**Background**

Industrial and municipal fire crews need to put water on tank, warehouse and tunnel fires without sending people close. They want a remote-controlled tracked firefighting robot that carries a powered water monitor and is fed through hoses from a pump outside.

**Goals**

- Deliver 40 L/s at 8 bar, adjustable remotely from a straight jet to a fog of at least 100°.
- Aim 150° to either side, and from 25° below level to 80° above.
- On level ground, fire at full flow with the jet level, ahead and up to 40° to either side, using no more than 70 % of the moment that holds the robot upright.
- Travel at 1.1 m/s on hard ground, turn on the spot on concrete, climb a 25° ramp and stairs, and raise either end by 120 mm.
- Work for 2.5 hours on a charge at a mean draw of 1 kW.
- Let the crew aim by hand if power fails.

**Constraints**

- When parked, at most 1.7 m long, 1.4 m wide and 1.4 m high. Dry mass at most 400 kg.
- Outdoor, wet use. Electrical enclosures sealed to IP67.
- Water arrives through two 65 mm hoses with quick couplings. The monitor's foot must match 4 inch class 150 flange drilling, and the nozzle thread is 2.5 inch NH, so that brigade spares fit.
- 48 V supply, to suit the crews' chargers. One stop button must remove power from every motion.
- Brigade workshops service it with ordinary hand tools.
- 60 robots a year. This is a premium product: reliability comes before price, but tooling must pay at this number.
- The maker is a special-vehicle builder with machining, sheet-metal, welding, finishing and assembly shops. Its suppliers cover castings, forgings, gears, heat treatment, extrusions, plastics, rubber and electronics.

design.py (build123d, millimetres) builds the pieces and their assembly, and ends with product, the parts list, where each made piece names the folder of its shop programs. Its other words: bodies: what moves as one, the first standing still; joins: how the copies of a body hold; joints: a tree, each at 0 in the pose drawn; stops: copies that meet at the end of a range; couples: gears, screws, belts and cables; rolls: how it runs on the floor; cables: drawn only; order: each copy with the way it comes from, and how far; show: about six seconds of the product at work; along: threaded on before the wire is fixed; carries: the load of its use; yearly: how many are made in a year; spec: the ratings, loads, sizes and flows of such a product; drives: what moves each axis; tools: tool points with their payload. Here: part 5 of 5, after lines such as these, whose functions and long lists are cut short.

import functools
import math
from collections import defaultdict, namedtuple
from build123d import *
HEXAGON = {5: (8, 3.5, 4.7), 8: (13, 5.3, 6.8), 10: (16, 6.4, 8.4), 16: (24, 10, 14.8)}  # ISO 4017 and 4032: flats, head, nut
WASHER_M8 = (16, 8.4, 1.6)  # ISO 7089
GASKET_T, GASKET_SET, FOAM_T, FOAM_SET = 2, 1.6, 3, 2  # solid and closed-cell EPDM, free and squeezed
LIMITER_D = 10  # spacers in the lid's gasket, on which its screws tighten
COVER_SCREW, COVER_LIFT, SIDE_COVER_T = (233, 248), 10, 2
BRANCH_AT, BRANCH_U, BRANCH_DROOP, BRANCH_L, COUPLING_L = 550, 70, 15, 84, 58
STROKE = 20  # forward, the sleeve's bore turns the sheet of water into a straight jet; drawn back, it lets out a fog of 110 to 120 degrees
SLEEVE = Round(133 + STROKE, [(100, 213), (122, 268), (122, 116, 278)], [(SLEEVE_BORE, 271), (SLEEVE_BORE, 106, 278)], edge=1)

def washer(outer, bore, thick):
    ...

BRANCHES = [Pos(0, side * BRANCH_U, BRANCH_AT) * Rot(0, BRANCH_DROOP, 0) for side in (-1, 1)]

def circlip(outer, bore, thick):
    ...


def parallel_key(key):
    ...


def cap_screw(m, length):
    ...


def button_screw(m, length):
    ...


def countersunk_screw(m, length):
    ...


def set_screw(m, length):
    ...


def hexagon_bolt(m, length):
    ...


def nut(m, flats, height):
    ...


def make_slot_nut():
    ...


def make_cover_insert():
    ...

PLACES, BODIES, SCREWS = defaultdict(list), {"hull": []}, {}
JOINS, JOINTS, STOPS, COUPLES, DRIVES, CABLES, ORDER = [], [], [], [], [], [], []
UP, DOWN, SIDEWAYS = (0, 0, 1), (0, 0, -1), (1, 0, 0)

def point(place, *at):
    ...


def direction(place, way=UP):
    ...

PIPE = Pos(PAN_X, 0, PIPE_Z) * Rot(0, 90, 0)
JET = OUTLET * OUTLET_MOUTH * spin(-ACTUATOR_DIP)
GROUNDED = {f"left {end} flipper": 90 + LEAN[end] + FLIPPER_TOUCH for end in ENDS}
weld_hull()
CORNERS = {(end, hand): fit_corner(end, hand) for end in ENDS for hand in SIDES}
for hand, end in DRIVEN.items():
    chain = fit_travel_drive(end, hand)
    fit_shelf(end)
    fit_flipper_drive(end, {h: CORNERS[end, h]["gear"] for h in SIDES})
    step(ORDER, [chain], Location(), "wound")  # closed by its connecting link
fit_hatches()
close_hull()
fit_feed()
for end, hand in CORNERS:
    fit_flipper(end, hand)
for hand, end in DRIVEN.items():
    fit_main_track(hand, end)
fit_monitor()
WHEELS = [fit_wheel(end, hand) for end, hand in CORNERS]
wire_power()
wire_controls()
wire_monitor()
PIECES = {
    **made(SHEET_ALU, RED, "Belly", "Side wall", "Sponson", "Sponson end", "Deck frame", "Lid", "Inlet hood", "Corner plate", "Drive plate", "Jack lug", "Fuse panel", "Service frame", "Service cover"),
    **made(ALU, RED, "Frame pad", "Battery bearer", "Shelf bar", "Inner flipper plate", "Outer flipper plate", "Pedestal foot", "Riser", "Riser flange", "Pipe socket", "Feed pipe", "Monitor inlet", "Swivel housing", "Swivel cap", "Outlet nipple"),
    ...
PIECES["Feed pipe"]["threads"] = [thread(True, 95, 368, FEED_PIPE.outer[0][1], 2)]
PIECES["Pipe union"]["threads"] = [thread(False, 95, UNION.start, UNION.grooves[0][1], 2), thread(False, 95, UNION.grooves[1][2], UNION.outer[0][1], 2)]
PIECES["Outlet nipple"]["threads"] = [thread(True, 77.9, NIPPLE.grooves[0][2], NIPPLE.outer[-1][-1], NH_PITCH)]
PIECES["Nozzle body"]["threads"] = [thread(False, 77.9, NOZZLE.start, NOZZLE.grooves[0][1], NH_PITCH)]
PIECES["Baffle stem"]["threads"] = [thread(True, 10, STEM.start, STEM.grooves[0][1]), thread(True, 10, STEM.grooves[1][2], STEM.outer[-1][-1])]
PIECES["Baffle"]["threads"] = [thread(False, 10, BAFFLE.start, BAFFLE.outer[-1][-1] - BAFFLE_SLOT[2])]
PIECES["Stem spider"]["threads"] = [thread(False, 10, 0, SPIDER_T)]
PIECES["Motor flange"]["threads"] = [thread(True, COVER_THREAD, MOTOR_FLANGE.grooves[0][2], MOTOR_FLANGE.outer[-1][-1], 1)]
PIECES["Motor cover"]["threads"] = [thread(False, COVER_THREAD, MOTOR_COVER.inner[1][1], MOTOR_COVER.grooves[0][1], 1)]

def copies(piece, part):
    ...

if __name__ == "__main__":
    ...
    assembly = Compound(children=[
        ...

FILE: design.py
        *copies("Bore circlip", circlip(65, 55, 2)),  # Bore circlip
        *copies("Gear key", parallel_key("Gear")),  # Gear key
        *copies("Pulley key", parallel_key("Pulley")),  # Pulley key
        *copies("Hub key", parallel_key("Hub")),  # Hub key
        *copies("Sprocket key", parallel_key("Sprocket")),  # Sprocket key
        *copies("Pinion key", parallel_key("Pinion")),  # Pinion key
        *copies("Reducer key", parallel_key("Reducer")),  # Reducer key
        *copies("Swivel key", parallel_key("Swivel")),  # Swivel key
        *copies("Slot nut", make_slot_nut()),  # Slot nut
        *copies("Cover spacer", washer(10, 5.3, COVER_LIFT)),  # Cover spacer
        *copies("Gasket spacer", washer(LIMITER_D, 5.3, FOAM_SET)),  # Gasket spacer
        *copies("Cover insert", make_cover_insert()),  # Cover insert
        *copies("Washer M8", washer(*WASHER_M8)),  # Washer M8
        *copies("Nut M5", nut(5, *HEXAGON[5][::2])),  # Nut M5
        *copies("Nut M8", nut(8, *HEXAGON[8][::2])),  # Nut M8
        *copies("Nut M10", nut(10, *HEXAGON[10][::2])),  # Nut M10
        *copies("Nut M16", nut(16, *HEXAGON[16][::2])),  # Nut M16
        *copies("Cap screw M8x30, thread lock", cap_screw(8, 30)),  # Cap screw M8x30, thread lock
        *copies("Cap screw M8x25, thread lock", cap_screw(8, 25)),  # Cap screw M8x25, thread lock
        *copies("Set screw M6x10, thread lock", set_screw(6, 10)),  # Set screw M6x10, thread lock
        *copies("Cap screw M4x10, thread lock", cap_screw(4, 10)),  # Cap screw M4x10, thread lock
        *copies("Cap screw M5x25, thread lock", cap_screw(5, 25)),  # Cap screw M5x25, thread lock
        *copies("Cap screw M3x6, thread lock", cap_screw(3, 6)),  # Cap screw M3x6, thread lock
        *copies("Cap screw M6x12, thread lock", cap_screw(6, 12)),  # Cap screw M6x12, thread lock
        *copies("Button screw M5x12, thread lock", button_screw(5, 12)),  # Button screw M5x12, thread lock
        *copies("Button screw M4x8, thread lock", button_screw(4, 8)),  # Button screw M4x8, thread lock
        *copies("Button screw M6x12, thread lock", button_screw(6, 12)),  # Button screw M6x12, thread lock
        *copies("Hexagon bolt M10x40, thread lock", hexagon_bolt(10, 40)),  # Hexagon bolt M10x40, thread lock
        *copies("Button screw M6x16, thread lock", button_screw(6, 16)),  # Button screw M6x16, thread lock
        *copies("Button screw M8x16, thread lock", button_screw(8, 16)),  # Button screw M8x16, thread lock
        *copies("Cap screw M8x16, thread lock", cap_screw(8, 16)),  # Cap screw M8x16, thread lock
        *copies("Cap screw M8x90, thread lock", cap_screw(8, 90)),  # Cap screw M8x90, thread lock
        *copies("Button screw M5x20, thread lock", button_screw(5, 20)),  # Button screw M5x20, thread lock
        *copies("Cap screw M12x30, thread lock", cap_screw(12, 30)),  # Cap screw M12x30, thread lock
        *copies("Cap screw M4x12, thread lock", cap_screw(4, 12)),  # Cap screw M4x12, thread lock
        *copies("Cap screw M4x16, thread lock", cap_screw(4, 16)),  # Cap screw M4x16, thread lock
        *copies("Cap screw M8x100, thread lock", cap_screw(8, 100)),  # Cap screw M8x100, thread lock
        *copies("Hexagon bolt M16x55, thread lock", hexagon_bolt(16, 55)),  # Hexagon bolt M16x55, thread lock
        *copies("Countersunk screw M6x16, thread lock", countersunk_screw(6, 16)),  # Countersunk screw M6x16, thread lock
        *copies("Button screw M4x6, thread lock", button_screw(4, 6)),  # Button screw M4x6, thread lock
        *copies("Cap screw M5x10, thread lock", cap_screw(5, 10)),  # Cap screw M5x10, thread lock
        *copies("Cap screw M5x30, thread lock", cap_screw(5, 30)),  # Cap screw M5x30, thread lock
        *copies("Cap screw M6x30, thread lock", cap_screw(6, 30)),  # Cap screw M6x30, thread lock
        *copies("Cap screw M10x30, thread lock", cap_screw(10, 30)),  # Cap screw M10x30, thread lock
        *copies("Hexagon bolt M8x25", hexagon_bolt(8, 25)),  # Hexagon bolt M8x25
        *copies("Hexagon bolt M10x50", hexagon_bolt(10, 50)),  # Hexagon bolt M10x50
        *copies("Button screw M6x20, thread lock", button_screw(6, 20)),  # Button screw M6x20, thread lock
        *copies("Button screw M5x16", button_screw(5, 16)),  # Button screw M5x16
        *copies("Hexagon bolt M8x60", hexagon_bolt(8, 60)),  # Hexagon bolt M8x60
        *copies("Hexagon bolt M8x100", hexagon_bolt(8, 100)),  # Hexagon bolt M8x100
        *copies("Cap screw M8x90", cap_screw(8, 90)),  # Cap screw M8x90
    ])

product = {
    "name": "Firefighting robot with wheels, tracks and four flippers",
    "yearly": 60,
    "pieces": PIECES,
    "bodies": BODIES,
    "joins": JOINS,
    "joints": JOINTS,
    "couples": COUPLES,
    "stops": STOPS,
    "drives": DRIVES,
    "rolls": {"along": [-1, 0, 0], "wheels": WHEELS},
    "tools": [{"on": "Pattern sleeve-1", "at": point(JET, 0, 0, SLEEVE.outer[-1][-1]), "payload_kg": 3}],  # the water in elbow and nozzle
    "carries": [{"on": ["Nozzle body-1"], "newtons": 1600, "way": direction(JET, DOWN)}],  # the jet's reaction at 40 L/s and 8 bar
    "cables": CABLES,
    "order": ORDER,
    "show": [
        {"move": {"roll": 700}, "seconds": 1.5},
        {"move": GROUNDED, "seconds": 1.5},
        {"move": {"pan": 55, "tilt": 30}, "seconds": 1},
        {"move": {"pattern": -STROKE}, "light": True, "seconds": 0.5},
        {"move": {"pan": -20, "tilt": -35}, "seconds": 1.5},
        {"move": {"pan": 0, "tilt": 0, "pattern": 0}, "seconds": 0.5},
        {"move": dict.fromkeys(GROUNDED, 0), "seconds": 1},
    ],
    "spec": {
        "grams": 315000,
        "volts": 48, "watts": 1000, "ip": 67, "run_hours": 2.5, "use": "vehicle, outdoor, wet",  # watts: the mean draw, of 3400 installed; ip: the hull's, while the monitor's cover is only proof against jets
        "loads": [{"in": name, "bar": 8} for name in ("Feed pipe-1", "Monitor body-1", "Outlet elbow-1")],
        "flows": [{"of": "water", "bar": 8, "in": point(PIPE * BRANCHES[0], 0, 0, BRANCH_L + 30), "out": point(JET, 39, 0, 263), "bore": 4}],  # bore: the ring gap at the baffle
    },
}
